**Two-inch cinewhoop frame kit**

**Who it is for**
- A rental firm lends small four-rotor camera drones with guarded propellers to film crews.
- Crews fly close to walls and people, and aircraft come back knocked about.
- The firm fits its own motors, boards, camera and battery. It needs the bare frame.

**Volume and maker**
- 2,000 kits a year.
- The maker is a small plastics and light-metal workshop. It has no carbon-fibre laminate and cannot print soft plastics.

**Must fit**
- Motors: 115 mm diagonal; 14 mm across; four M2 screws on a 9 mm circle; the shaft end and its clip stand out below the base.
- Propellers: 50.8 mm.
- Boards: two separate stacks, each up to 27 × 27 mm on a 20 × 20 mm M2 pattern, with at least 20 mm of clear height.
- Camera: 19 mm wide and high, M2 side screws, reaching 10 mm behind them; tilt 0 to 35 degrees.
- Battery: 75 g, on a 12 mm strap.
- Receiver: 15 × 12 × 5 mm, with two aerial wires. Hold the last 40 mm of each clear of the body, at least 40 degrees apart.

**Size and mass**
- Fits a case compartment of 170 × 170 × 70 mm with the aerials on.
- Frame no heavier than 65 g.

**Loads, at 0.2 kg flying mass**
- 1.5 N of thrust from each motor.
- All four thrusts, 6 N, pressing one propeller guard against a wall: blades stay clear.
- A wall struck side-on at 1 m/s: nothing breaks, blades stay clear.
- A flat landing at 1 m/s: nothing breaks.

**Hire-desk needs**
- A damaged propeller guard is changed with hand tools and no soldering.
- Screws stay tight under motor vibration.

**Design reasoning**

**A body that has to pass between four rings**

I start with the plan view, because the boards and the propellers want the same space. On a 115 mm diagonal, a square layout puts each motor 40.7 mm from the centreline. A blade reaches 25.4 mm. With 1.6 mm of air and a 1.2 mm wall, the ring comes to within 12.5 mm of the centreline. A straight-sided body round a 27 mm board needs 13.5 mm, so the square loses. I stretch the layout sideways to 92 × 69 mm, which is still 115 mm across. A guard lip of 30 mm radius now stops 16 mm from the centreline, and 27.5 mm wide plates pass with 2.25 mm to spare on each side. Front and rear lips stand 9 mm apart.

The two stacks go one behind the other, at 21 mm ahead of the middle and 12.5 mm behind it. That leaves 6.5 mm between the boards.

The body is a box: a bottom plate with the arms, a top plate as battery deck, and an upright at each corner. Round posts would be the simplest uprights, but then the camera and the aerial holder each need brackets of their own. I use four flat brackets, 3.5 mm thick, which carry these too. The body is 28 mm high, so 28 − 2.5 − 2 = 23.5 mm is clear between the plates.

**Plates and arms**

Carbon laminate is out for this maker. Aluminium sheet is about twice the density of phenolic laminate, and it conducts next to bare boards. Polycarbonate sheet is too limp for arms. I choose phenolic laminate, routed with holes, windows and outline in one program. A 3K twill carbon-epoxy laminate in the same thicknesses is the plate stock to move to once the maker can get it, but it conducts too, so the boards would then need insulating.

The flat landing sets the arm. The energy is ½ × 0.2 × 1² = 0.1 J, and I take 20 N on each foot, which supposes about 2.5 mm of give. The arm is 8 mm wide and 2.5 mm thick, and it is most stressed about 28 mm from the motor axis, where the root fillets end. The stress there is 6 × 20 × 28 / (8 × 2.5²) = 67 MPa. I count on about 100 MPa from the laminate. Motor thrust of 1.5 N gives only 5 MPa.

In the same landing I take 30 N from the battery on the top plate, which spans 66 mm between brackets. At the board holes nearest the middle, 12.9 mm of width is left and the bending moment is about 396 N·mm. That is 46 MPa in a 2 mm plate. A 1.5 mm plate would see 82 MPa, too near the limit.

**Guards that give before they break**

One moulding with all four rings would save three pieces, but a crack in one ring would scrap the set. Four separate guards suit a hire desk better. They are identical, so one mould makes 8,000 a year.

Each guard is polycarbonate: a hub under the motor, three forked struts and a 1.2 mm band with a rolled lip. Air passes between the struts. The bore is 54 mm, 1.6 mm clear of the blade. A rib stiffens each stem and stays clear of a 14 mm motor. The shape comes out of a straight-pull mould.

For the side-on wall, two guards share 0.1 J. If guard and arm together give 5.6 mm, each sees 2 × 0.05 / 0.0056 = 18 N. The lip is 21.7 mm above the middle of the arm, so the arm bends at 18 × 21.7 / 8.3 = 47 MPa, less than in the landing. I estimate that the band reaches the blades at 19 N on a post and at 16 N between two struts. Both figures need a test. The square screw pattern takes a guard four ways round. With its outer side between struts, a guard would fall 2 N short of the wall's 18 N, so all four are fitted with a post facing outwards.

**Camera in the nose, aerials in the tail**

The nose brackets stand 19.5 mm apart for the 19 mm camera. They are milled from 7075-T6, because each holds M2 threads in a 3.5 mm edge and a 2 mm tongue for the camera's side screw. Tilt is set by hand and held by screw friction. The camera's lower rear corner swings down past the bottom plate's upper face 52.6 mm ahead of the middle, so the plate's chin stops at 52 mm. A slot further back takes shorter cameras.

At the tail, a rigid aerial holder would break when an aerial is struck. I put a soft TPU mount between two tail brackets, with keys that fill windows in them. It is moulded, since the maker cannot print soft plastics. It also carries the receiver on a shelf, which ends 1.5 mm behind the rear boards.

The aerial wires run in 3 mm polypropylene tubes, which do not screen them. Upright tubes would stand parallel, and the wires must be at least 40 degrees apart. I tilt them to rise at 40 degrees and splay each by 30.5 degrees, which leaves 46 degrees between them. Each shows 48.5 mm outside its socket. Soft TPE caps close the ends and pull off by hand for threading the wire.

**Screws, wires and the order of work**

The bought parts are sixteen M2 × 6 screws for the plates, and sixteen M2 × 8 screws with nuts for the motor seats. All screws have dry nylon patches, because liquid threadlocker crazes polycarbonate. In the bare kit the seat screws go down through guard and arm into nuts. When the firm fits a motor, it turns them round: 8 − 2.5 − 3.2 leaves 2.3 mm in the motor's base. A 2.8 mm TPU foot under each seat keeps nuts, or later screw heads, off the ground.

The nose brackets go on the bottom plate first. The tail mount and its brackets are pressed together and set down as one, and eight screws go in from below. The top plate and its eight screws follow, then guards, seat screws, nuts, feet, tubes and caps.

Motor wires leave between the struts and run along the arms. The battery lead comes up through a 27 × 11 mm window, and the video aerial's lead through a slot at the tail. The opening between two stems passes a 14 mm motor. To change a guard, the desk takes off the propeller, undoes four screws and slips the motor through, still wired. The new guard goes on with a post facing outwards.

**Against the brief**

- **Motor diagonal and pattern, propeller:** met; 115 mm, 9 mm circle, a 4.2 mm hole under the shaft end, 1.6 mm of blade clearance. The band covers 12.2 to 18.3 mm above the motor's seat, so the blade height of the chosen motor must be checked, and so must its shaft end, as the clip has 2.1 mm above the foot's barb.
- **Boards:** met; both patterns, with 23.5 mm clear.
- **Camera:** met; 0 to 35 degrees in the front hole.
- **Battery strap:** met; the slots are 12.5 mm long.
- **Receiver and aerials:** met; 17 mm of width, 18 mm of depth and 6 mm of height on the shelf, 48.5 mm of exposed tube, 46 degrees apart.
- **Case:** met; 152 mm wide, 148 mm long and 60 mm high over the caps.
- **Mass:** met by estimate at 55 g. A few grams more would still pass; the first kit is to be weighed.
- **Thrust:** met; 5 MPa in the arm.
- **6 N against a wall:** met by estimate, since even the weakest part of the band takes 16 N.
- **Side-on at 1 m/s:** no breakage expected, with 47 MPa in the arm and a guard that by estimate springs back from 30 N. Blade clearance is thin on all four guards, 18 N against 19 N on the post that faces outwards, and is to be tested; if the blades touch, the band and posts must be made stiffer.
- **Flat landing:** to be tested; by calculation the arm sees 67 MPa and the top plate 46 MPa, against about 100 MPa. The bottom plate's body, where board holes and strap slots lie beside the arm roots, is still to be worked out.
- **Guard change:** met; hand tools, no soldering.
- **Screws under vibration:** to be tested. The polycarbonate hub creeps under the seat screws and the patches wear with each guard change, so the test must cover both and set when screws are renewed.

Three weak spots remain. An arm breaks at about 30 N on its tip, so a fall from the hand can cost a bottom plate. A harder crash costs a guard. Whether the firm will stock guards and bottom plates as spares is still to be asked. The nose brackets stand 1 mm ahead of the guards, so they, or a camera lens that stands out further, meet a wall first head-on, a case I have not rated; the load on the tongues and nose screws must be worked out before release.

design.py (build123d, millimetres) builds the pieces and their assembly, and ends with product, the parts list, where each made piece names the folder of its shop programs. Its other words: bodies: what moves as one, the first standing still; joins: how the copies of a body hold; joints: a tree, each at 0 in the pose drawn; loose: taken away before the rest moves; order: each copy with the way it comes from, and how far; show: about six seconds of the product at work; carries: the load of its use; yearly: how many are made in a year; spec: the ratings, loads, sizes and flows of such a product; tools: tool points with their payload.

FILE: design.py
import math

from build123d import *


# ---- Layout: x to the aircraft's right, y forward, from the middle of the four motor seats
MOTOR_X, MOTOR_Y = 46, 34.5             # 92 x 69, a diagonal of 115
BOTTOM_T, TOP_T = 2.5, 2
BODY_H = 28                             # over both plates
NOSE_END, TAIL_END = 49.5, -39          # the plates end in the brackets' steps
CAMERA_GAP = 19.5                       # takes a 19 mm micro FPV camera
BRACKET_T, EDGE_BREAK = 3.5, 0.3
PLAY, LEAD_IN = 0.2, 0.3                # at steps, pockets and mouths
M2, M2_PITCH, M2_CLEAR = 2, 0.4, 2.2
DRILL_POINT = 118
SCREW_INSETS = (3, 8)                   # plate screws, from each step

# ---- Motor seat for 11 mm stators (size 1105): four M2 on a 9 mm circle
SEAT_PCD, SEAT_ANGLE = 9, 40
SEAT_BORE = 4.2                         # in the hub it clears the motor's shaft and clip, in the arm's tip it takes the foot

# ---- Both plates
PLATE_STOCK = "phenolic laminate"
PLATE_W, LUG_X = 27.5, 9.3              # a lug at each corner lies on a bracket
STACK_PITCH = 20                        # 20 x 20 M2 board pattern
STACK_YS = (21, -12.5)
WINDOW_L, WINDOW_W = 27, 11
STRAP_L, STRAP_W = 12.5, 2.5            # for a 12 mm battery strap
SCALLOP_X, SCALLOP_Y = 5, -36           # the tail end is cut back between the lugs
CORNER_R, NOOK_R, NOTCH_R = 0.8, 1.2, 3

# ---- Top plate
NOTCH_Y, TAB_R = 43.5, 2.4
LEAD_L, LEAD_W, LEAD_Y = 6.5, 3, -31
TIE_D, TIE_AT = 2, (3.7, -33)

# ---- Bottom plate
ARM_W, ARM_SWEEP = 8, 10
TIP_R, TIP_BLEND, ROOT_R = 7, 8, 5
HIP_X, HIP_FROM, HIP_TO = 17, -3, -11
CHIN_W, CHIN_ROOT, CHIN_NOOK = 9, 43, 37.5
CHIN_END = 52                           # the skid ends behind the swing of a camera that reaches 10 behind its screws, its tip
VENT_APEX, VENT_BASE, VENT_W = 5.5, 10, 7

# ---- Nose brackets: x forward and y up, from the centre of the nose
NOSE_R, NOSE_STEP = BODY_H / 2, -2
JAW_END, JAW_TIP, JAW_Y = -14, -12.3, 7.6
RAMP_FROM, RAMP_TO = -3.5, -1.5
THROAT_X, THROAT_Y, THROAT_R = 8, 9, 3.8
TONGUE_TIP, TONGUE_W, TONGUE_T, TONGUE_R = -3, 6.4, 2, 1.8
RECESS_X, RECESS_R = 10.6, 6
PIVOT_X, PIVOT_SLOT = 8.7, (1, 4.5)     # the camera's M2 side screws clamp it at 0 to 35 degrees: in the hole, or a short camera in the slot
EYE_ENDS, EYE_W = ((2.4, 11.5), (6.3, 10.5)), 1.7

# ---- Tail brackets: x forward from the steps, y up from the underside of the bottom plate
CROWN_R, HAUNCH_R, HAUNCH_Y, HAUNCH_ANGLE = 8.5, 20, 17, 52
CLAW_X, CLAW_R, MOUTH_HIGH = 10.2, 1.5, 22
MOUTH_X, MOUTH_LOW, MOUTH_R_LOW, MOUTH_R_HIGH = -3.5, 6.4, 8, 6
KEY_UPPER, KEY_UPPER_R = ((-5.7, 24.6), (-7.2, 20), (-2.2, 22.8), (-2.2, 27.4)), 1.1
KEY_LOWER_ENDS, KEY_LOWER_W = ((-1.8, 5.7), (-3.5, 8.4)), 2.4

# ---- Tail mount: y forward from the steps, z up from the underside of the bottom plate
MOUNT_FRONT = 11.5                      # 1.5 behind a 27 x 27 board on the rear stack
SHELF_Z = 10.6                          # the receiver's shelf ends with the cheeks, so that the rear stack has the body's whole height
MOUNT_WALL, CORE_DRAFT = 1.2, 0.6
LEDGE_END = 4.5                         # roof and sill lap the plates, short of the lead slot and the tie holes
CHEEK_Z = 14                            # from here the cheeks slope back to the roof
SIDE_SQUEEZE, TOP_SQUEEZE = 0.1, 0.2    # by each bracket and by the top plate
KEY_SQUEEZE = 0.05                      # all round each key
SOCKET_AT = (7, -8.8, 24)               # mouth of the right aerial socket
SWELL_R, SWELL_BLEND = 3.4, 4.5
SOCKET_DEPTH, FUNNEL_D = 5, 3.4
BOSS_W, BOSS_FRONT, WIRE_D = 5.2, -3.2, 2           # the socket's boss inside, and the aerial wire's passage through its floor

# ---- Aerial tubes and caps
TUBE_D, TUBE_L, TUBE_RISE, TUBE_SPLAY = 3, 53.5, 40, 30.5
TUBE_BORE, GRIP = 2, 0.15               # the soft socket is so much under the tube and holds it with about 20 N
CAP_D, CAP_L = 4.5, 15
CAP_BORE, BEAD_D, BEAD_L = 3.1, 2.7, 1.5    # a bead in the cap's mouth grips the tube
CAP_DEPTH = CAP_L - CAP_D / 2

# ---- Guard: radii and heights from the middle of the hub's underside
GUARD_H, LIP_R, LIP_T, LIP_FLARE, LIP_ROLL = 21.5, 30, 1.9, 1.6, 1
BORE_R = 27                             # 1.6 clear of a 2 inch (50.8) propeller
BAND_T, BAND_Z, BAND_DRAFT = 1.2, 15.4, 0.1
HUB_R, HUB_FLAT, HUB_T = 7.8, 7.6, 3.2
RELIEF_D, RELIEF_H = 5, 1.5             # room under the hub for the foot's barb
FORK_UNDER, FORK_OVER = (18, 5.5), (17, 8.5)
KNEE_UNDER, KNEE_OVER = (24.8, 6.8), (23.4, 9.1)
SHIN_UNDER, SHIN_OVER = (BORE_R + BAND_T - BAND_DRAFT, 11.8), (BORE_R, 14.4)
STRUTS, STEM_W, POST_W = 3, 4.4, 2.7
FORK_X, CROTCH_X, FORK_ANGLE = 18.3, 21.2, 19
KNEE_OUTER, KNEE_INNER = 22.8, 24
BEND_R, HUB_BLEND, KNEE_BLEND, ARCH_R, STRUT_EDGE = 3, 5, 1, 3.5, 0.5
RIB_CREST = ((5, 2.4), (7.8, 3.4), (9.6, 5.9), (17.2, 9.8), (19.8, 7.5))    # a round rib on each stem; it rises clear of a 14 mm motor
RIB_W, RIB_BEND, RIB_EDGE = 3.2, 2.5, 1

# ---- Foot
FOOT_H, PAD_R = 2.8, 4                  # stands 0.5 below the tips of the seat screws
NUT_ROOM, FOOT_TURN = 4.8, 45           # its four spokes lie between the nuts
PLUG_D, FOOT_BORE = 4.1, 2.2
BARB_D, BARB_TIP, BARB_H = 4.8, 3.8, 0.9

# ---- Bought fasteners
NUT_AF, NUT_H, NUT_CHAMFER = 4, 1.6, 0.25
SEAT_HEAD_D, SEAT_HEAD_H, SEAT_DOME = 4.3, 1.2, 0.35
PLATE_HEAD_D, PLATE_HEAD_H, PLATE_DOME = 3.5, 0.6, 0.25
HEAD_EDGE = 0.3
SEAT_SCREW_L, PLATE_SCREW_L = 8, 6
CROSS_L, CROSS_W, CROSS_DEPTH = 2.2, 0.5, 0.8

# ---- Worked out from the sizes above
BOTTOM_Z = FOOT_H
DECK_Z = BOTTOM_Z + BOTTOM_T
TOP_Z = BOTTOM_Z + BODY_H - TOP_T
MOUNT_HALF, BED_Z = CAMERA_GAP / 2 + SIDE_SQUEEZE, BODY_H - TOP_T + TOP_SQUEEZE
FRONT, REAR, EDGE = NOSE_END - PLAY, TAIL_END + PLAY, PLATE_W / 2
CORNERS = [(-1, 1), (1, 1), (1, -1), (-1, -1)]      # front left, front right, rear right, rear left
MOTORS = [(side * MOTOR_X, end * MOTOR_Y) for side, end in CORNERS]
STACK_HOLES = [(side * STACK_PITCH / 2, y + end * STACK_PITCH / 2) for y in STACK_YS for side, end in CORNERS]
PLATE_SCREWS = [(side * (CAMERA_GAP + BRACKET_T) / 2, y) for side in (-1, 1) for inset in SCREW_INSETS for y in (NOSE_END - inset, TAIL_END + inset)]
# The square hole pattern takes a guard four ways round: each points a strut at the body, so that a post faces outwards, where it meets a wall.
GUARD_TURNS = (-SEAT_ANGLE, SEAT_ANGLE - 180, 180 - SEAT_ANGLE, SEAT_ANGLE)
SEATS = [Location((x, y, 0), turn) for (x, y), turn in zip(MOTORS, GUARD_TURNS)]
SEAT_HOLES = [seat * hole for seat in SEATS for hole in PolarLocations(SEAT_PCD / 2, 4)]

ON_BASE = (Align.CENTER, Align.CENTER, Align.MIN)
BELOW = (Align.CENTER, Align.CENTER, Align.MAX)
UP, DOWN = (0, 0, 1), (0, 0, -1)


def polar(radius, angle):
    return Vector(radius, 0).rotate(Axis.Z, angle)


def point_depth(diameter):
    """How far a drill's point runs ahead of that diameter."""
    return diameter / 2 / math.tan(math.radians(DRILL_POINT / 2))


def both_sides(*points):
    return [(side * x, *rest) for x, *rest in points for side in (-1, 1)]


def corners_at(sketch, *points):
    """The sketch's corners that lie nearest to the points."""
    return [sketch.vertices().sort_by_distance(Vector(*point))[0] for point in points]


def slot_between(a, b, width):
    """A slot with round ends about the points a and b."""
    return SlotCenterPoint((Vector(a) + Vector(b)) / 2, b, width, mode=Mode.PRIVATE)


# ---------------------------------------------------------------- Plates

def stack_windows():
    with BuildSketch() as windows:
        with Locations([(0, y) for y in STACK_YS]):
            SlotOverall(WINDOW_L, WINDOW_W, rotation=90)
    return windows.sketch


def strap_slots():
    with BuildSketch() as slots:
        with Locations(both_sides(*[(STACK_PITCH / 2, y) for y in STACK_YS])):
            SlotOverall(STRAP_L, STRAP_W, rotation=90)
    return slots.sketch


def lead_slot():
    """Passes the video aerial's lead through the tail of the top plate."""
    with BuildSketch() as slot:
        with Locations((0, LEAD_Y)):
            SlotOverall(LEAD_L, LEAD_W, rotation=90)
    return slot.sketch


def vents():
    """Two triangular lightening holes between the stacks."""
    y = sum(STACK_YS) / 2
    with BuildSketch() as holes:
        Polygon((VENT_APEX, y), (VENT_BASE, y - VENT_W / 2), (VENT_BASE, y + VENT_W / 2), align=None)
        fillet(holes.vertices(), CORNER_R)
        mirror(about=Plane.YZ)
    return holes.sketch


def top_outline():
    lugs = [(LUG_X, REAR), (EDGE, REAR), (EDGE, FRONT), (LUG_X, FRONT)]
    with BuildSketch() as outline:
        Polygon((0, SCALLOP_Y), (SCALLOP_X, SCALLOP_Y), *lugs, (LUG_X, NOTCH_Y), (0, NOTCH_Y), align=None)
        mirror(about=Plane.YZ)
        with Locations((0, SCALLOP_Y)):
            Circle(TAB_R)
        fillet(corners_at(outline, *both_sides((LUG_X, NOTCH_Y))), NOTCH_R)
        fillet(corners_at(outline, *both_sides((TAB_R, SCALLOP_Y), (SCALLOP_X, SCALLOP_Y))), NOOK_R)
        fillet(corners_at(outline, *both_sides(*lugs)), CORNER_R)
    return outline.sketch


def make_top_plate():
    with BuildPart() as plate:
        extrude(top_outline(), TOP_T)
        chamfer(plate.edges().group_by(Axis.Z)[-1], EDGE_BREAK)
        for opening in (stack_windows(), strap_slots(), lead_slot()):
            extrude(opening, TOP_T, mode=Mode.SUBTRACT)
        with Locations((0, 0, TOP_T)):
            with Locations(STACK_HOLES + PLATE_SCREWS):
                Hole(M2_CLEAR / 2)
            with Locations(both_sides(TIE_AT)):
                Hole(TIE_D / 2)
    return plate.part


def arm_point(x, end, way):
    """A point on the front (way 1) or rear (-1) edge of the front (end 1) or rear (-1) right arm."""
    return x, end * (MOTOR_Y - (MOTOR_X - x) * math.tan(math.radians(ARM_SWEEP))) + way * ARM_W / 2


def bottom_outline():
    tail = [(SCALLOP_X, SCALLOP_Y), (LUG_X, REAR), (EDGE, REAR)]
    rear_arm = [arm_point(EDGE, -1, -1), arm_point(MOTOR_X, -1, -1), arm_point(MOTOR_X, -1, 1), arm_point(HIP_X, -1, 1)]
    hip = [(HIP_X, HIP_TO), (EDGE, HIP_FROM)]
    front_arm = [arm_point(EDGE, 1, -1), arm_point(MOTOR_X, 1, -1), arm_point(MOTOR_X, 1, 1), arm_point(EDGE, 1, 1)]
    nose = [(EDGE, FRONT), (LUG_X, FRONT), (LUG_X, CHIN_NOOK)]
    chin = [(CHIN_W / 2, CHIN_ROOT), (CHIN_W / 2, CHIN_END)]
    necks = [arm_point(MOTOR_X - TIP_R, end, way) for end, way in CORNERS]
    with BuildSketch() as outline:
        Polygon((0, SCALLOP_Y), *tail, *rear_arm, *hip, *front_arm, *nose, *chin, (0, CHIN_END), align=None)
        mirror(about=Plane.YZ)
        with Locations(MOTORS):
            Circle(TIP_R)
        fillet(corners_at(outline, *both_sides(*necks, *hip)), TIP_BLEND)
        fillet(corners_at(outline, *both_sides(front_arm[0], front_arm[-1], rear_arm[-1])), ROOT_R)
        fillet(corners_at(outline, *both_sides(*chin, rear_arm[0])), NOTCH_R)
        fillet(corners_at(outline, *both_sides(nose[-1], tail[0])), NOOK_R)
        fillet(corners_at(outline, *both_sides(*nose[:-1], *tail[1:])), CORNER_R)
    return outline.sketch


def make_bottom_plate():
    with BuildPart() as plate:
        extrude(bottom_outline(), BOTTOM_T)
        for opening in (stack_windows(), strap_slots(), vents()):
            extrude(opening, BOTTOM_T, dir=UP, mode=Mode.SUBTRACT)
        with Locations(STACK_HOLES + SEAT_HOLES + PLATE_SCREWS):
            Hole(M2_CLEAR / 2)
        with Locations(MOTORS):
            Hole(SEAT_BORE / 2)
    return plate.part


# ---------------------------------------------------------------- Brackets

def nose_outline():
    """The side view before the steps are cut: a C with the camera tongue in its throat."""
    tip = TONGUE_TIP + TONGUE_W / 2
    with BuildSketch() as outline:
        with BuildLine():
            CenterArc((0, 0), NOSE_R, 0, 90)
            Polyline((0, NOSE_R), (JAW_END, NOSE_R), (JAW_END, NOSE_R - BOTTOM_T), (JAW_TIP, JAW_Y), (RAMP_FROM, JAW_Y), (RAMP_TO, THROAT_Y),
                     (THROAT_X, THROAT_Y), (THROAT_X, TONGUE_W / 2), (tip, TONGUE_W / 2))
            CenterArc((tip, 0), TONGUE_W / 2, 90, 90)
            mirror(about=Plane.XZ)
        make_face()
        for x, y, radius in ((THROAT_X, THROAT_Y, THROAT_R), (THROAT_X, TONGUE_W / 2, TONGUE_R), (RAMP_TO, THROAT_Y, TONGUE_R), (RAMP_FROM, JAW_Y, CORNER_R)):
            fillet(corners_at(outline, (x, y), (x, -y)), radius)
    return outline.sketch


def nose_recess():
    """Thins the tongue from outside, so that the camera screws' heads lie below the bracket's face."""
    with BuildSketch() as recess:
        Polygon((RAMP_FROM, -TONGUE_W), (0, -THROAT_Y), (RECESS_X, -THROAT_Y), (RECESS_X, THROAT_Y), (0, THROAT_Y), (RAMP_FROM, TONGUE_W), align=None)
        fillet(recess.vertices().group_by(Axis.X)[-1], RECESS_R)
    return recess.sketch


def nose_eyes():
    """The two lightening eyes."""
    with BuildSketch() as eyes:
        add(slot_between(*EYE_ENDS, EYE_W))
        mirror(about=Plane.XZ)
    return eyes.sketch


def camera_slot():
    with BuildSketch() as slot:
        add(slot_between(*[(x, 0) for x in PIVOT_SLOT], M2_CLEAR))
    return slot.sketch


def make_nose_bracket_right():
    with BuildPart() as bracket:
        extrude(nose_outline(), BRACKET_T, dir=UP)
        extrude(nose_eyes(), BRACKET_T, dir=UP, mode=Mode.SUBTRACT)
        chamfer(bracket.edges().filter_by(Plane.XY), EDGE_BREAK)
        extrude(Plane.XY.offset(TONGUE_T) * nose_recess(), BRACKET_T, dir=UP, mode=Mode.SUBTRACT)
        extrude(camera_slot(), BRACKET_T, dir=UP, mode=Mode.SUBTRACT)
        with Locations((PIVOT_X, 0)):
            Hole(M2_CLEAR / 2)
        with Locations((NOSE_STEP, NOSE_R - TOP_T)):        # step for the top plate
            Box(NOSE_R, TOP_T, BRACKET_T, align=(Align.MAX, Align.MIN, Align.MIN), mode=Mode.SUBTRACT)
        with Locations((NOSE_STEP, BOTTOM_T - NOSE_R)):     # step for the bottom plate
            Box(NOSE_R, BOTTOM_T, BRACKET_T, align=(Align.MAX, Align.MAX, Align.MIN), mode=Mode.SUBTRACT)
        with Locations([Location((NOSE_STEP - inset, 0, BRACKET_T / 2), (90, 0, 0)) for inset in SCREW_INSETS]):
            Hole(M2 / 2)                                    # tapped M2 through both jaws
    return bracket.part


def make_nose_bracket_left():
    with BuildPart() as bracket:
        add(make_nose_bracket_right())
        mirror(about=Plane.XY, mode=Mode.REPLACE)
    return bracket.part


def tail_side(front):
    """The curved back that the tail brackets and the tail mount share, closed by a straight front."""
    with BuildSketch() as side:
        with BuildLine():
            crown = CenterArc((0, BODY_H - CROWN_R), CROWN_R, 90, 90)
            haunch = CenterArc((HAUNCH_R - CROWN_R, HAUNCH_Y), HAUNCH_R, 180, HAUNCH_ANGLE)
            Line(crown @ 1, haunch @ 0)
            Polyline(haunch @ 1, (front, (haunch @ 1).Y), (front, BODY_H), crown @ 0)
        make_face()
    return side.sketch


def tail_outline():
    with BuildSketch() as outline:
        add(tail_side(CLAW_X))
        with Locations((MOUTH_X, MOUTH_LOW)):
            Rectangle(BODY_H, MOUTH_HIGH - MOUTH_LOW, align=Align.MIN, mode=Mode.SUBTRACT)
        fillet(corners_at(outline, (MOUTH_X, MOUTH_LOW)), MOUTH_R_LOW)
        fillet(corners_at(outline, (MOUTH_X, MOUTH_HIGH)), MOUTH_R_HIGH)
        fillet(corners_at(outline, (CLAW_X, MOUTH_LOW), (CLAW_X, MOUTH_HIGH)), CLAW_R)
    return outline.sketch


def tail_keys():
    """The two windows of a tail bracket, which the tail mount's keys fill."""
    with BuildSketch() as keys:
        Polygon(*KEY_UPPER, align=None)
        fillet(keys.vertices(), KEY_UPPER_R)
        add(slot_between(*KEY_LOWER_ENDS, KEY_LOWER_W))
    return keys.sketch


def make_tail_bracket():
    with BuildPart() as bracket:
        extrude(tail_outline(), BRACKET_T, dir=UP)
        chamfer(bracket.edges().filter_by(Plane.XY), EDGE_BREAK)
        extrude(tail_keys(), BRACKET_T, dir=UP, mode=Mode.SUBTRACT)
        with Locations((0, BODY_H - TOP_T)):                # steps for the two plates
            Box(BODY_H, TOP_T, BRACKET_T, align=Align.MIN, mode=Mode.SUBTRACT)
        Box(BODY_H, BOTTOM_T, BRACKET_T, align=Align.MIN, mode=Mode.SUBTRACT)
        with Locations([Location((inset, BODY_H / 2, BRACKET_T / 2), (90, 0, 0)) for inset in SCREW_INSETS]):
            Hole(M2 / 2)                                    # tapped M2 through both claws
    return bracket.part


# ---------------------------------------------------------------- Tail mount and aerials

def socket(side):
    """The mouth of an aerial socket in the tail mount's coordinates, z along the tube."""
    way = Vector(0, -1, 0).rotate(Axis.X, -TUBE_RISE).rotate(Axis.Z, side * TUBE_SPLAY)
    return Plane((side * SOCKET_AT[0], *SOCKET_AT[1:]), z_dir=way)


def socket_section():
    """Half section of a socket: a funnel, the grip, and a floor that stops the tube."""
    funnel, grip = FUNNEL_D / 2, (TUBE_D - GRIP) / 2
    point = SOCKET_DEPTH + point_depth(TUBE_D - GRIP)
    with BuildSketch() as section:
        Polygon((0, SWELL_R), (funnel, SWELL_R), (funnel, 0), (grip, grip - funnel), (grip, -SOCKET_DEPTH), (0, -point), align=None)
    return section.sketch


def mount_room():
    """The room inside the tail mount, open to the front: the receiver lies over the shelf, a buzzer or capacitor under it."""
    half, back, front = MOUNT_HALF - MOUNT_WALL, -CROWN_R, MOUNT_FRONT + MOUNT_WALL
    sill, roof, mouth = BOTTOM_T + MOUNT_WALL, BED_Z - MOUNT_WALL, socket(1)
    lean = lambda y: (y - back) * math.tan(math.radians(CORE_DRAFT))
    on_axis = lambda depth: (mouth.offset(-depth).origin.X, mouth.offset(-depth).origin.Z)
    with BuildPart() as passage:        # leads the aerial wire up to the socket's floor
        with BuildSketch(Plane.XZ.offset(-BOSS_FRONT)):
            with Locations(on_axis(SOCKET_DEPTH + LEAD_IN)):
                Circle(WIRE_D / 2)
        extrude(amount=CROWN_R, taper=CORE_DRAFT)
        split(bisect_by=mouth.offset(PLAY - SOCKET_DEPTH), keep=Keep.BOTTOM)
    with BuildPart() as bosses:
        with BuildSketch(Plane.XZ.offset(-BOSS_FRONT)):
            add(slot_between(on_axis(SOCKET_DEPTH), on_axis(0), BOSS_W))
        extrude(amount=CROWN_R, taper=-CORE_DRAFT)
        split(bisect_by=mouth.offset(-SOCKET_DEPTH - MOUNT_WALL))
        add(passage.part, mode=Mode.SUBTRACT)
        mirror(about=Plane.YZ)
    with BuildPart() as room:
        with BuildSketch(Plane.YZ):
            offset(tail_side(BODY_H), -MOUNT_WALL)
            Polygon((back, sill + lean(LEDGE_END)), (LEDGE_END, sill), (LEDGE_END, 0), (front, 0), (front, SHELF_Z), (back, SHELF_Z - lean(front)),
                    align=None, mode=Mode.INTERSECT)
        with BuildSketch(Plane.YZ):
            offset(tail_side(BODY_H), -MOUNT_WALL)
            Polygon((back, SHELF_Z + MOUNT_WALL + lean(front)), (front, SHELF_Z + MOUNT_WALL), (front, BODY_H), (LEDGE_END, BODY_H), (LEDGE_END, roof),
                    (back, roof - lean(LEDGE_END)), align=None, mode=Mode.INTERSECT)
        extrude(amount=half, both=True)
        with BuildSketch():
            Polygon((lean(front) - half, back), (half - lean(front), back), (half, front), (-half, front), align=None)
        extrude(amount=BODY_H, mode=Mode.INTERSECT)
        add(bosses.part, mode=Mode.SUBTRACT)
    return room.part


def mount_moulding():
    """The tail mount before its sockets are drilled."""
    swell_sink = math.sqrt(SWELL_R ** 2 - (FUNNEL_D / 2) ** 2)
    with BuildPart() as keys:
        with BuildSketch(Plane.YZ.offset(CAMERA_GAP / 2 + BRACKET_T)):
            offset(tail_keys(), KEY_SQUEEZE)
        extrude(amount=BRACKET_T, dir=(-1, 0, 0))
        chamfer(keys.edges().group_by(Axis.X)[-1], LEAD_IN)
        mirror(about=Plane.YZ)
    with BuildPart() as mount:
        extrude(Plane.YZ * tail_side(MOUNT_FRONT), MOUNT_HALF + SWELL_BLEND, both=True)
        with Locations([Location(socket(side).offset(-swell_sink).origin, 90) for side in (-1, 1)]):    # a swell round each socket
            Sphere(SWELL_R)
        fillet(mount.edges(Select.NEW), SWELL_BLEND)
        for side in (-1, 1):
            split(bisect_by=Plane((side * MOUNT_HALF, 0, 0), z_dir=(-side, 0, 0)))
        Box(BODY_H, 2 * BODY_H, BOTTOM_T, align=ON_BASE, mode=Mode.SUBTRACT)
        with BuildSketch(Plane.XY.offset(BED_Z)):           # bed for the top plate
            with Locations((0, -TAIL_END)):
                add(top_outline())
        extrude(amount=TOP_T, mode=Mode.SUBTRACT)
        with BuildSketch(Plane.YZ):
            Polygon((MOUNT_FRONT, CHEEK_Z), (MOUNT_FRONT, BED_Z), (LEDGE_END, BED_Z), align=None)
        extrude(amount=MOUNT_HALF, both=True, mode=Mode.SUBTRACT)
        add(mount_room(), mode=Mode.SUBTRACT)
        add(keys.part)
    return mount.part


def make_tail_mount():
    # TPU 95A, drawn unsqueezed: the brackets and the top plate clamp it, and it gives when an aerial is struck.
    with BuildPart() as bore:
        revolve(Plane.XZ * socket_section(), Axis.Z)
    with BuildPart() as mount:
        add(mount_moulding())
        with Locations(socket(-1), socket(1)):
            add(bore.part, mode=Mode.SUBTRACT)
    return mount.part


def make_aerial_tube():
    with BuildPart() as tube:
        with BuildSketch():
            Circle(TUBE_D / 2)
            Circle(TUBE_BORE / 2, mode=Mode.SUBTRACT)
        extrude(amount=TUBE_L)
    return tube.part


def make_tube_cap():
    with BuildPart() as cap:
        Cylinder(CAP_D / 2, CAP_DEPTH, align=ON_BASE)
        with Locations((0, 0, CAP_DEPTH)):
            Sphere(CAP_D / 2)
        with BuildSketch(Plane.XZ):
            Polygon((0, 0), (CAP_BORE / 2, 0), (BEAD_D / 2, LEAD_IN), (BEAD_D / 2, LEAD_IN + BEAD_L), (CAP_BORE / 2, 2 * LEAD_IN + BEAD_L),
                    (CAP_BORE / 2, CAP_DEPTH), (0, CAP_DEPTH), align=None)
        revolve(axis=Axis.Z, mode=Mode.SUBTRACT)
    return cap.part


# ---------------------------------------------------------------- Guards and feet

def guard_section():
    """Half section of the dish that hub, struts, band and lip are cut from."""
    under = [(HUB_FLAT, 0), FORK_UNDER, KNEE_UNDER, SHIN_UNDER]
    over = [SHIN_OVER, KNEE_OVER, FORK_OVER, (HUB_R, HUB_T)]
    neck, rim, mouth = (BORE_R + BAND_T + BAND_DRAFT, GUARD_H - LIP_T), (LIP_R, GUARD_H), (BORE_R + BAND_DRAFT, GUARD_H)
    with BuildSketch() as section:
        Polygon((0, 0), *under, neck, (LIP_R, GUARD_H - LIP_T), rim, mouth, *over, (0, HUB_T), align=None)
        fillet(corners_at(section, *under, *over), BEND_R)
        fillet(corners_at(section, mouth), LIP_FLARE)
        fillet(corners_at(section, rim), LIP_ROLL)
        fillet(corners_at(section, neck), CORNER_R)
    return section.sketch


def post_point(radius, way):
    """A point in plan on the outer (way 1) or inner (-1) side of a fork's post."""
    return polar(radius, FORK_ANGLE) + polar(way * POST_W / 2, FORK_ANGLE + 90)


def guard_openings():
    """Plan of the six openings round the forked struts."""
    reach = LIP_R + ARCH_R
    with BuildSketch() as fork:
        Polygon((0, 0), (CROTCH_X, 0), post_point(KNEE_INNER, -1), post_point(2 * reach, -1), post_point(2 * reach, 1), post_point(KNEE_OUTER, 1),
                (FORK_X, STEM_W / 2), (0, STEM_W / 2), align=None)
        mirror(about=Plane.XZ)
        Circle(HUB_R)
    with BuildSketch() as openings:
        Circle(reach)
        with PolarLocations(0, STRUTS):
            add(fork.sketch, mode=Mode.SUBTRACT)
        fillet([corner for corner in openings.vertices() if Vector(corner).length < FORK_X], HUB_BLEND)
        fillet([corner for corner in openings.vertices() if FORK_X < Vector(corner).length < LIP_R], KNEE_BLEND)
    return openings.sketch


def make_guard():
    # Milky translucent polycarbonate; one shape serves all four corners
    with BuildPart() as flare:          # each post flares into the band
        with BuildSketch(Plane.YZ.offset(KNEE_INNER + KNEE_BLEND)):
            with Locations((0, BAND_Z - ARCH_R)):
                Rectangle(POST_W + 2 * ARCH_R, ARCH_R, align=(Align.CENTER, Align.MIN))
                with GridLocations(POST_W + 2 * ARCH_R, 0, 2, 1):
                    Circle(ARCH_R, mode=Mode.SUBTRACT)
        extrude(amount=LIP_R, dir=(1, 0, 0))
    with BuildPart() as openings:
        extrude(Plane.XY.offset(BAND_Z) * guard_openings(), GUARD_H, dir=DOWN)
        for angle in (-FORK_ANGLE, FORK_ANGLE):
            with PolarLocations(0, STRUTS, angle):
                add(flare.part, mode=Mode.SUBTRACT)
    with BuildPart() as rib:
        with BuildSketch(Plane.XZ) as side:
            Polygon(*reversed(RIB_CREST), (RIB_CREST[0][0], 0), (HUB_FLAT - RIB_EDGE, 0), align=None)
            fillet(corners_at(side, *RIB_CREST[1:-1]), RIB_BEND)
        extrude(amount=RIB_W / 2, both=True)
        crest = [edge for face in rib.faces() if face.normal_at().Z > 0.1 for edge in face.edges().filter_by(Plane.XZ)]
        fillet(crest, RIB_EDGE)
    with BuildPart() as guard:
        revolve(Plane.XZ * guard_section(), Axis.Z)
        add(openings.part, mode=Mode.SUBTRACT)
        fillet(guard.edges(Select.NEW), STRUT_EDGE)
        with PolarLocations(0, STRUTS):
            add(rib.part)
        with PolarLocations(SEAT_PCD / 2, 4):
            Hole(M2_CLEAR / 2)
        Hole(SEAT_BORE / 2)
        Cylinder(RELIEF_D / 2, RELIEF_H, align=ON_BASE, mode=Mode.SUBTRACT)
        with Locations((0, 0, RELIEF_H)):
            Cone(RELIEF_D / 2, 0, point_depth(RELIEF_D), align=ON_BASE, mode=Mode.SUBTRACT)
    return guard.part


def make_foot():
    # The pad lies between the four nuts and takes the landing; its hollow stem snaps through the arm's tip
    barb_z = FOOT_H + BOTTOM_T + PLAY
    with BuildPart() as foot:
        with BuildSketch():
            Circle(PAD_R)
            with PolarLocations(SEAT_PCD / 2, 4, FOOT_TURN):
                Circle(NUT_ROOM / 2, mode=Mode.SUBTRACT)
        extrude(amount=FOOT_H)
        Cylinder(PLUG_D / 2, barb_z, align=ON_BASE)
        with Locations((0, 0, barb_z)):
            Cone(BARB_D / 2, BARB_TIP / 2, BARB_H, align=ON_BASE)
        Hole(FOOT_BORE / 2)
    return foot.part


# ---------------------------------------------------------------- Bought fasteners

def cross_screw(head_d, head_h, dome, length):
    """An M2 screw with a domed, flat-bottomed head and a cross recess."""
    with BuildPart() as screw:
        with BuildSketch(Plane.XZ) as head:
            with BuildLine():
                Polyline((0, head_h), (0, 0), (head_d / 2, 0), (head_d / 2, head_h - dome))
                TangentArc((0, head_h), (head_d / 2, head_h - dome), tangent=(1, 0))
            make_face()
            fillet(corners_at(head, (head_d / 2, head_h - dome)), HEAD_EDGE)
        revolve(axis=Axis.Z)
        Cylinder(M2 / 2, length, align=BELOW)
        chamfer(screw.edges().sort_by(Axis.Z)[0], M2_PITCH / 2)
        with BuildSketch(Plane.XZ, Plane.YZ):
            Polygon((-CROSS_L / 2, head_h), (-CROSS_W, head_h - CROSS_DEPTH), (CROSS_W, head_h - CROSS_DEPTH), (CROSS_L / 2, head_h), align=None)
        extrude(amount=CROSS_W / 2, both=True, mode=Mode.SUBTRACT)
    return screw.part


def make_seat_screw():
    # JIS B 1111 binding head: 0.06 N m over the patch's drag gives 150 N, 14 MPa on the bare hub.
    # Turned round for a motor, its head bears on the arm and it reaches 2.3 into the motor's base, which spreads the load over the whole hub.
    return cross_screw(SEAT_HEAD_D, SEAT_HEAD_H, SEAT_DOME, SEAT_SCREW_L)


def make_plate_screw():
    # JCIS 10-70 no. 0 class 2, a low pan head that clamps the plies flat; it reaches 3.5 to 4 into the bracket
    return cross_screw(PLATE_HEAD_D, PLATE_HEAD_H, PLATE_DOME, PLATE_SCREW_L)


def make_nut():
    # ISO 4032; it holds the guard until a motor's threads take its place
    with BuildPart() as nut:
        Cylinder(NUT_AF / math.sqrt(3), NUT_H, align=ON_BASE)
        chamfer(nut.edges().filter_by(GeomType.CIRCLE), NUT_CHAMFER)
        with BuildSketch():
            RegularPolygon(NUT_AF / 2, 6, major_radius=False)
        extrude(amount=NUT_H, mode=Mode.INTERSECT)
        Hole(M2 / 2)
    return nut.part


# ---------------------------------------------------------------- Assembly

def upright(x, y, z):
    """The place of a bracket: its x forward, its y up, its z to the right."""
    return Location(Plane((x, y, z), x_dir=(0, 1, 0), z_dir=(1, 0, 0)))


MOUNT_PLACE = Location((0, TAIL_END, BOTTOM_Z))
SOCKETS = [MOUNT_PLACE * Location(socket(side)) for side in (-1, 1)]

if __name__ == "__main__":
    guard, foot, tail_bracket, tube, cap = make_guard(), make_foot(), make_tail_bracket(), make_aerial_tube(), make_tube_cap()
    seat_screw, plate_screw, nut = make_seat_screw(), make_plate_screw(), make_nut()
    assembly = Compound(children=[
        Location((0, 0, BOTTOM_Z)) * make_bottom_plate(),  # Bottom plate-1
        Location((0, 0, TOP_Z)) * make_top_plate(),  # Top plate-1
        upright(-CAMERA_GAP / 2, NOSE_END - NOSE_STEP, BOTTOM_Z + NOSE_R) * make_nose_bracket_left(),  # Nose bracket left-1
        upright(CAMERA_GAP / 2, NOSE_END - NOSE_STEP, BOTTOM_Z + NOSE_R) * make_nose_bracket_right(),  # Nose bracket right-1
        upright(-CAMERA_GAP / 2 - BRACKET_T, TAIL_END, BOTTOM_Z) * tail_bracket,  # Tail bracket-1
        upright(CAMERA_GAP / 2, TAIL_END, BOTTOM_Z) * tail_bracket,  # Tail bracket-2
        MOUNT_PLACE * make_tail_mount(),  # Tail mount-1
        *[mouth * Location((0, 0, -SOCKET_DEPTH)) * tube for mouth in SOCKETS],  # Aerial tube
        *[mouth * Location((0, 0, TUBE_L - SOCKET_DEPTH - CAP_DEPTH)) * cap for mouth in SOCKETS],  # Tube cap
        *[seat * Location((0, 0, DECK_Z)) * guard for seat in SEATS],  # Guard
        *[seat * Location((0, 0, 0), FOOT_TURN) * foot for seat in SEATS],  # Foot
        *[hole * Location((0, 0, DECK_Z + HUB_T)) * seat_screw for hole in SEAT_HOLES],  # Seat screw
        *[hole * Location((0, 0, BOTTOM_Z - NUT_H), 30) * nut for hole in SEAT_HOLES],  # Nut
        *[Location((x, y, BOTTOM_Z), (180, 0, 0)) * plate_screw for x, y in PLATE_SCREWS],  # Plate screw
        *[Location((x, y, TOP_Z + TOP_T)) * plate_screw for x, y in PLATE_SCREWS],  # Plate screw
    ])


def copies(piece, first, last):
    return [f"{piece}-{n}" for n in range(first, last + 1)]


def m2_thread(length):
    return [{"male": True, "d": M2, "pitch": M2_PITCH, "from": [0, 0, 0], "to": [0, 0, -length]}]


CAPS, CAP_PULL = ("left cap", "right cap"), 20
TUBE_WAYS = [list(socket(side).z_dir) for side in (-1, 1)]
PACK_AT = [0, sum(STACK_YS) / 2, TOP_Z + TOP_T]
THRUST = 1.5            # newtons, each motor: an estimate
KNOCK, LANDING, PACK_LANDING = 18, 20, 30       # newtons on a guard's lip, on each foot and from the pack, with arms of the shop's laminate
CARBON, GUNMETAL = "#222226 plastic", "#6a6b70 anodised aluminium"

product = {
    "name": "CinePro 115 mm cinewhoop frame kit",
    "yearly": 2000,         # an estimate
    "pieces": {
        "Bottom plate": {"folder": "bottom_plate", "material": "phenolic laminate", "finish": CARBON},
        "Top plate": {"folder": "top_plate", "material": "phenolic laminate", "finish": CARBON},
        "Nose bracket left": {"folder": "nose_bracket_left", "material": "aluminium 7075-T6", "finish": GUNMETAL},
        "Nose bracket right": {"folder": "nose_bracket_right", "material": "aluminium 7075-T6", "finish": GUNMETAL},
        "Tail bracket": {"folder": "tail_bracket", "material": "aluminium 7075-T6", "finish": GUNMETAL},
        "Tail mount": {"folder": "tail_mount", "material": "TPU", "finish": "#a9aaac plastic"},
        "Aerial tube": {"folder": "aerial_tube", "material": "PP", "finish": "black plastic"},
        "Tube cap": {"folder": "tube_cap", "material": "TPE", "finish": "black plastic"},
        "Guard": {"folder": "guard", "material": "PC", "finish": "#bfc1d0 plastic"},                   # milky and translucent
        "Foot": {"folder": "foot", "material": "TPU", "finish": "black plastic"},
        # A dry nylon patch locks each screw: liquid threadlocker would craze the guards.
        "Seat screw": {"bought": f"binding head cross-recess screw JIS B 1111 M2 x {SEAT_SCREW_L} with nylon locking patch", "material": "steel",
                       "finish": "blackened steel", "threads": m2_thread(SEAT_SCREW_L)},
        "Plate screw": {"bought": f"low pan head cross-recess screw JCIS 10-70 no. 0 class 2 M2 x {PLATE_SCREW_L} with nylon locking patch", "material": "steel",
                        "finish": "blackened steel", "threads": m2_thread(PLATE_SCREW_L)},
        "Nut": {"bought": "ISO4032 M2", "finish": "blackened steel"},
    },
    # The kit is sold without drives, boards or cables: motors, propellers, stacks, camera and pack are the buyer's.
    # All that moves are the caps, which a hand pulls off to draw the receiver's aerial wires through the tubes.
    "bodies": {"frame": ["Bottom plate-1"], **{name: [copy] for name, copy in zip(CAPS, copies("Tube cap", 1, 2))}},
    "joins": [*[[copy, "Tail mount-1", "press"] for copy in copies("Aerial tube", 1, 2) + copies("Tail bracket", 1, 2)],
              *[[copy, "Bottom plate-1", "snap"] for copy in copies("Foot", 1, 4)]],       # the feet's fastening
    "joints": [{"name": name, "type": "slide", "on": "frame", "moves": name, "at": list(mouth.position), "axis": way, "range": [0, CAP_PULL], "loose": True}
               for name, mouth, way in zip(CAPS, SOCKETS, TUBE_WAYS)],
    "order": [
        {"put": ["Bottom plate-1"]},
        {"put": ["Nose bracket left-1", "Nose bracket right-1"], "from": UP, "travel": 20},
        {"group": "tail", "steps": [
            {"put": ["Tail mount-1"]},
            {"put": ["Tail bracket-1"], "from": [-1, 0, 0], "travel": 15},
            {"put": ["Tail bracket-2"], "from": [1, 0, 0], "travel": 15}]},
        {"put": ["@tail"], "from": UP, "travel": 20},
        {"put": copies("Plate screw", 1, 8), "from": DOWN, "travel": 15},
        {"put": ["Top plate-1"], "from": UP, "travel": 20},
        {"put": copies("Plate screw", 9, 16), "from": UP, "travel": 15},
        {"put": copies("Guard", 1, 4), "from": UP, "travel": 35},
        {"put": copies("Seat screw", 1, 16), "from": UP, "travel": 30},
        {"put": copies("Nut", 1, 16), "from": DOWN, "travel": 15},
        {"put": copies("Foot", 1, 4), "from": DOWN, "travel": 15},
        *[{"put": [f"{piece}-{n}"], "from": way, "travel": 20} for piece in ("Aerial tube", "Tube cap") for n, way in enumerate(TUBE_WAYS, 1)],
    ],
    "show": [{"move": {name: travel}, "seconds": 1.5} for travel in (CAP_PULL, 0) for name in CAPS],
    "carries": [{"on": ["Top plate-1"], "newtons": 0.75},       # a four-cell pack of 75 g
                {"on": ["Bottom plate-1"], "newtons": 0.75}],   # motors, propellers, boards and camera, 75 g
    "tools": [{"on": "Top plate-1", "at": PACK_AT, "payload_kg": 0.075}],
    "spec": {
        "grams": 55,
        "size": [152, None, None],
        "mates": [["Guard-1", f"PCD {SEAT_PCD}"], ["Bottom plate-1", f"holes {STACK_PITCH}"]],
        "loads": [
            # Full thrust of a 1105 motor on each seat, the pack in a climb at that thrust, and all four thrusts pressing one guard against a wall.
            *[{"on": copy, "newtons": THRUST, "way": UP, "at": [x, y, DECK_Z + HUB_T]} for copy, (x, y) in zip(copies("Guard", 1, 4), MOTORS)],
            {"on": "Top plate-1", "newtons": 2.5, "way": DOWN, "at": PACK_AT},
            {"on": "Guard-1", "newtons": 4 * THRUST, "way": [1, 0, 0], "at": [-MOTOR_X - LIP_R, MOTOR_Y, DECK_Z + GUARD_H - LIP_ROLL]},
            # Knocks at 1 m/s with the flying mass of 0.2 kg: a wall met by the two left guards, and a flat landing on the four feet with the pack on top.
            # The band stays clear of the blades up to 19 N at a strut and 16 N between two, and springs back from 30 N;
            # guards are spares, given up in harder crashes.
            *[{"on": copy, "newtons": KNOCK, "way": [1, 0, 0], "at": [-MOTOR_X - LIP_R, end * MOTOR_Y, DECK_Z + GUARD_H - LIP_ROLL]}
              for copy, end in (("Guard-1", 1), ("Guard-4", -1))],
            *[{"on": "Bottom plate-1", "newtons": LANDING, "way": UP, "at": [x, y, BOTTOM_Z]} for x, y in MOTORS],
            {"on": "Top plate-1", "newtons": PACK_LANDING, "way": DOWN, "at": PACK_AT}],
    },
}
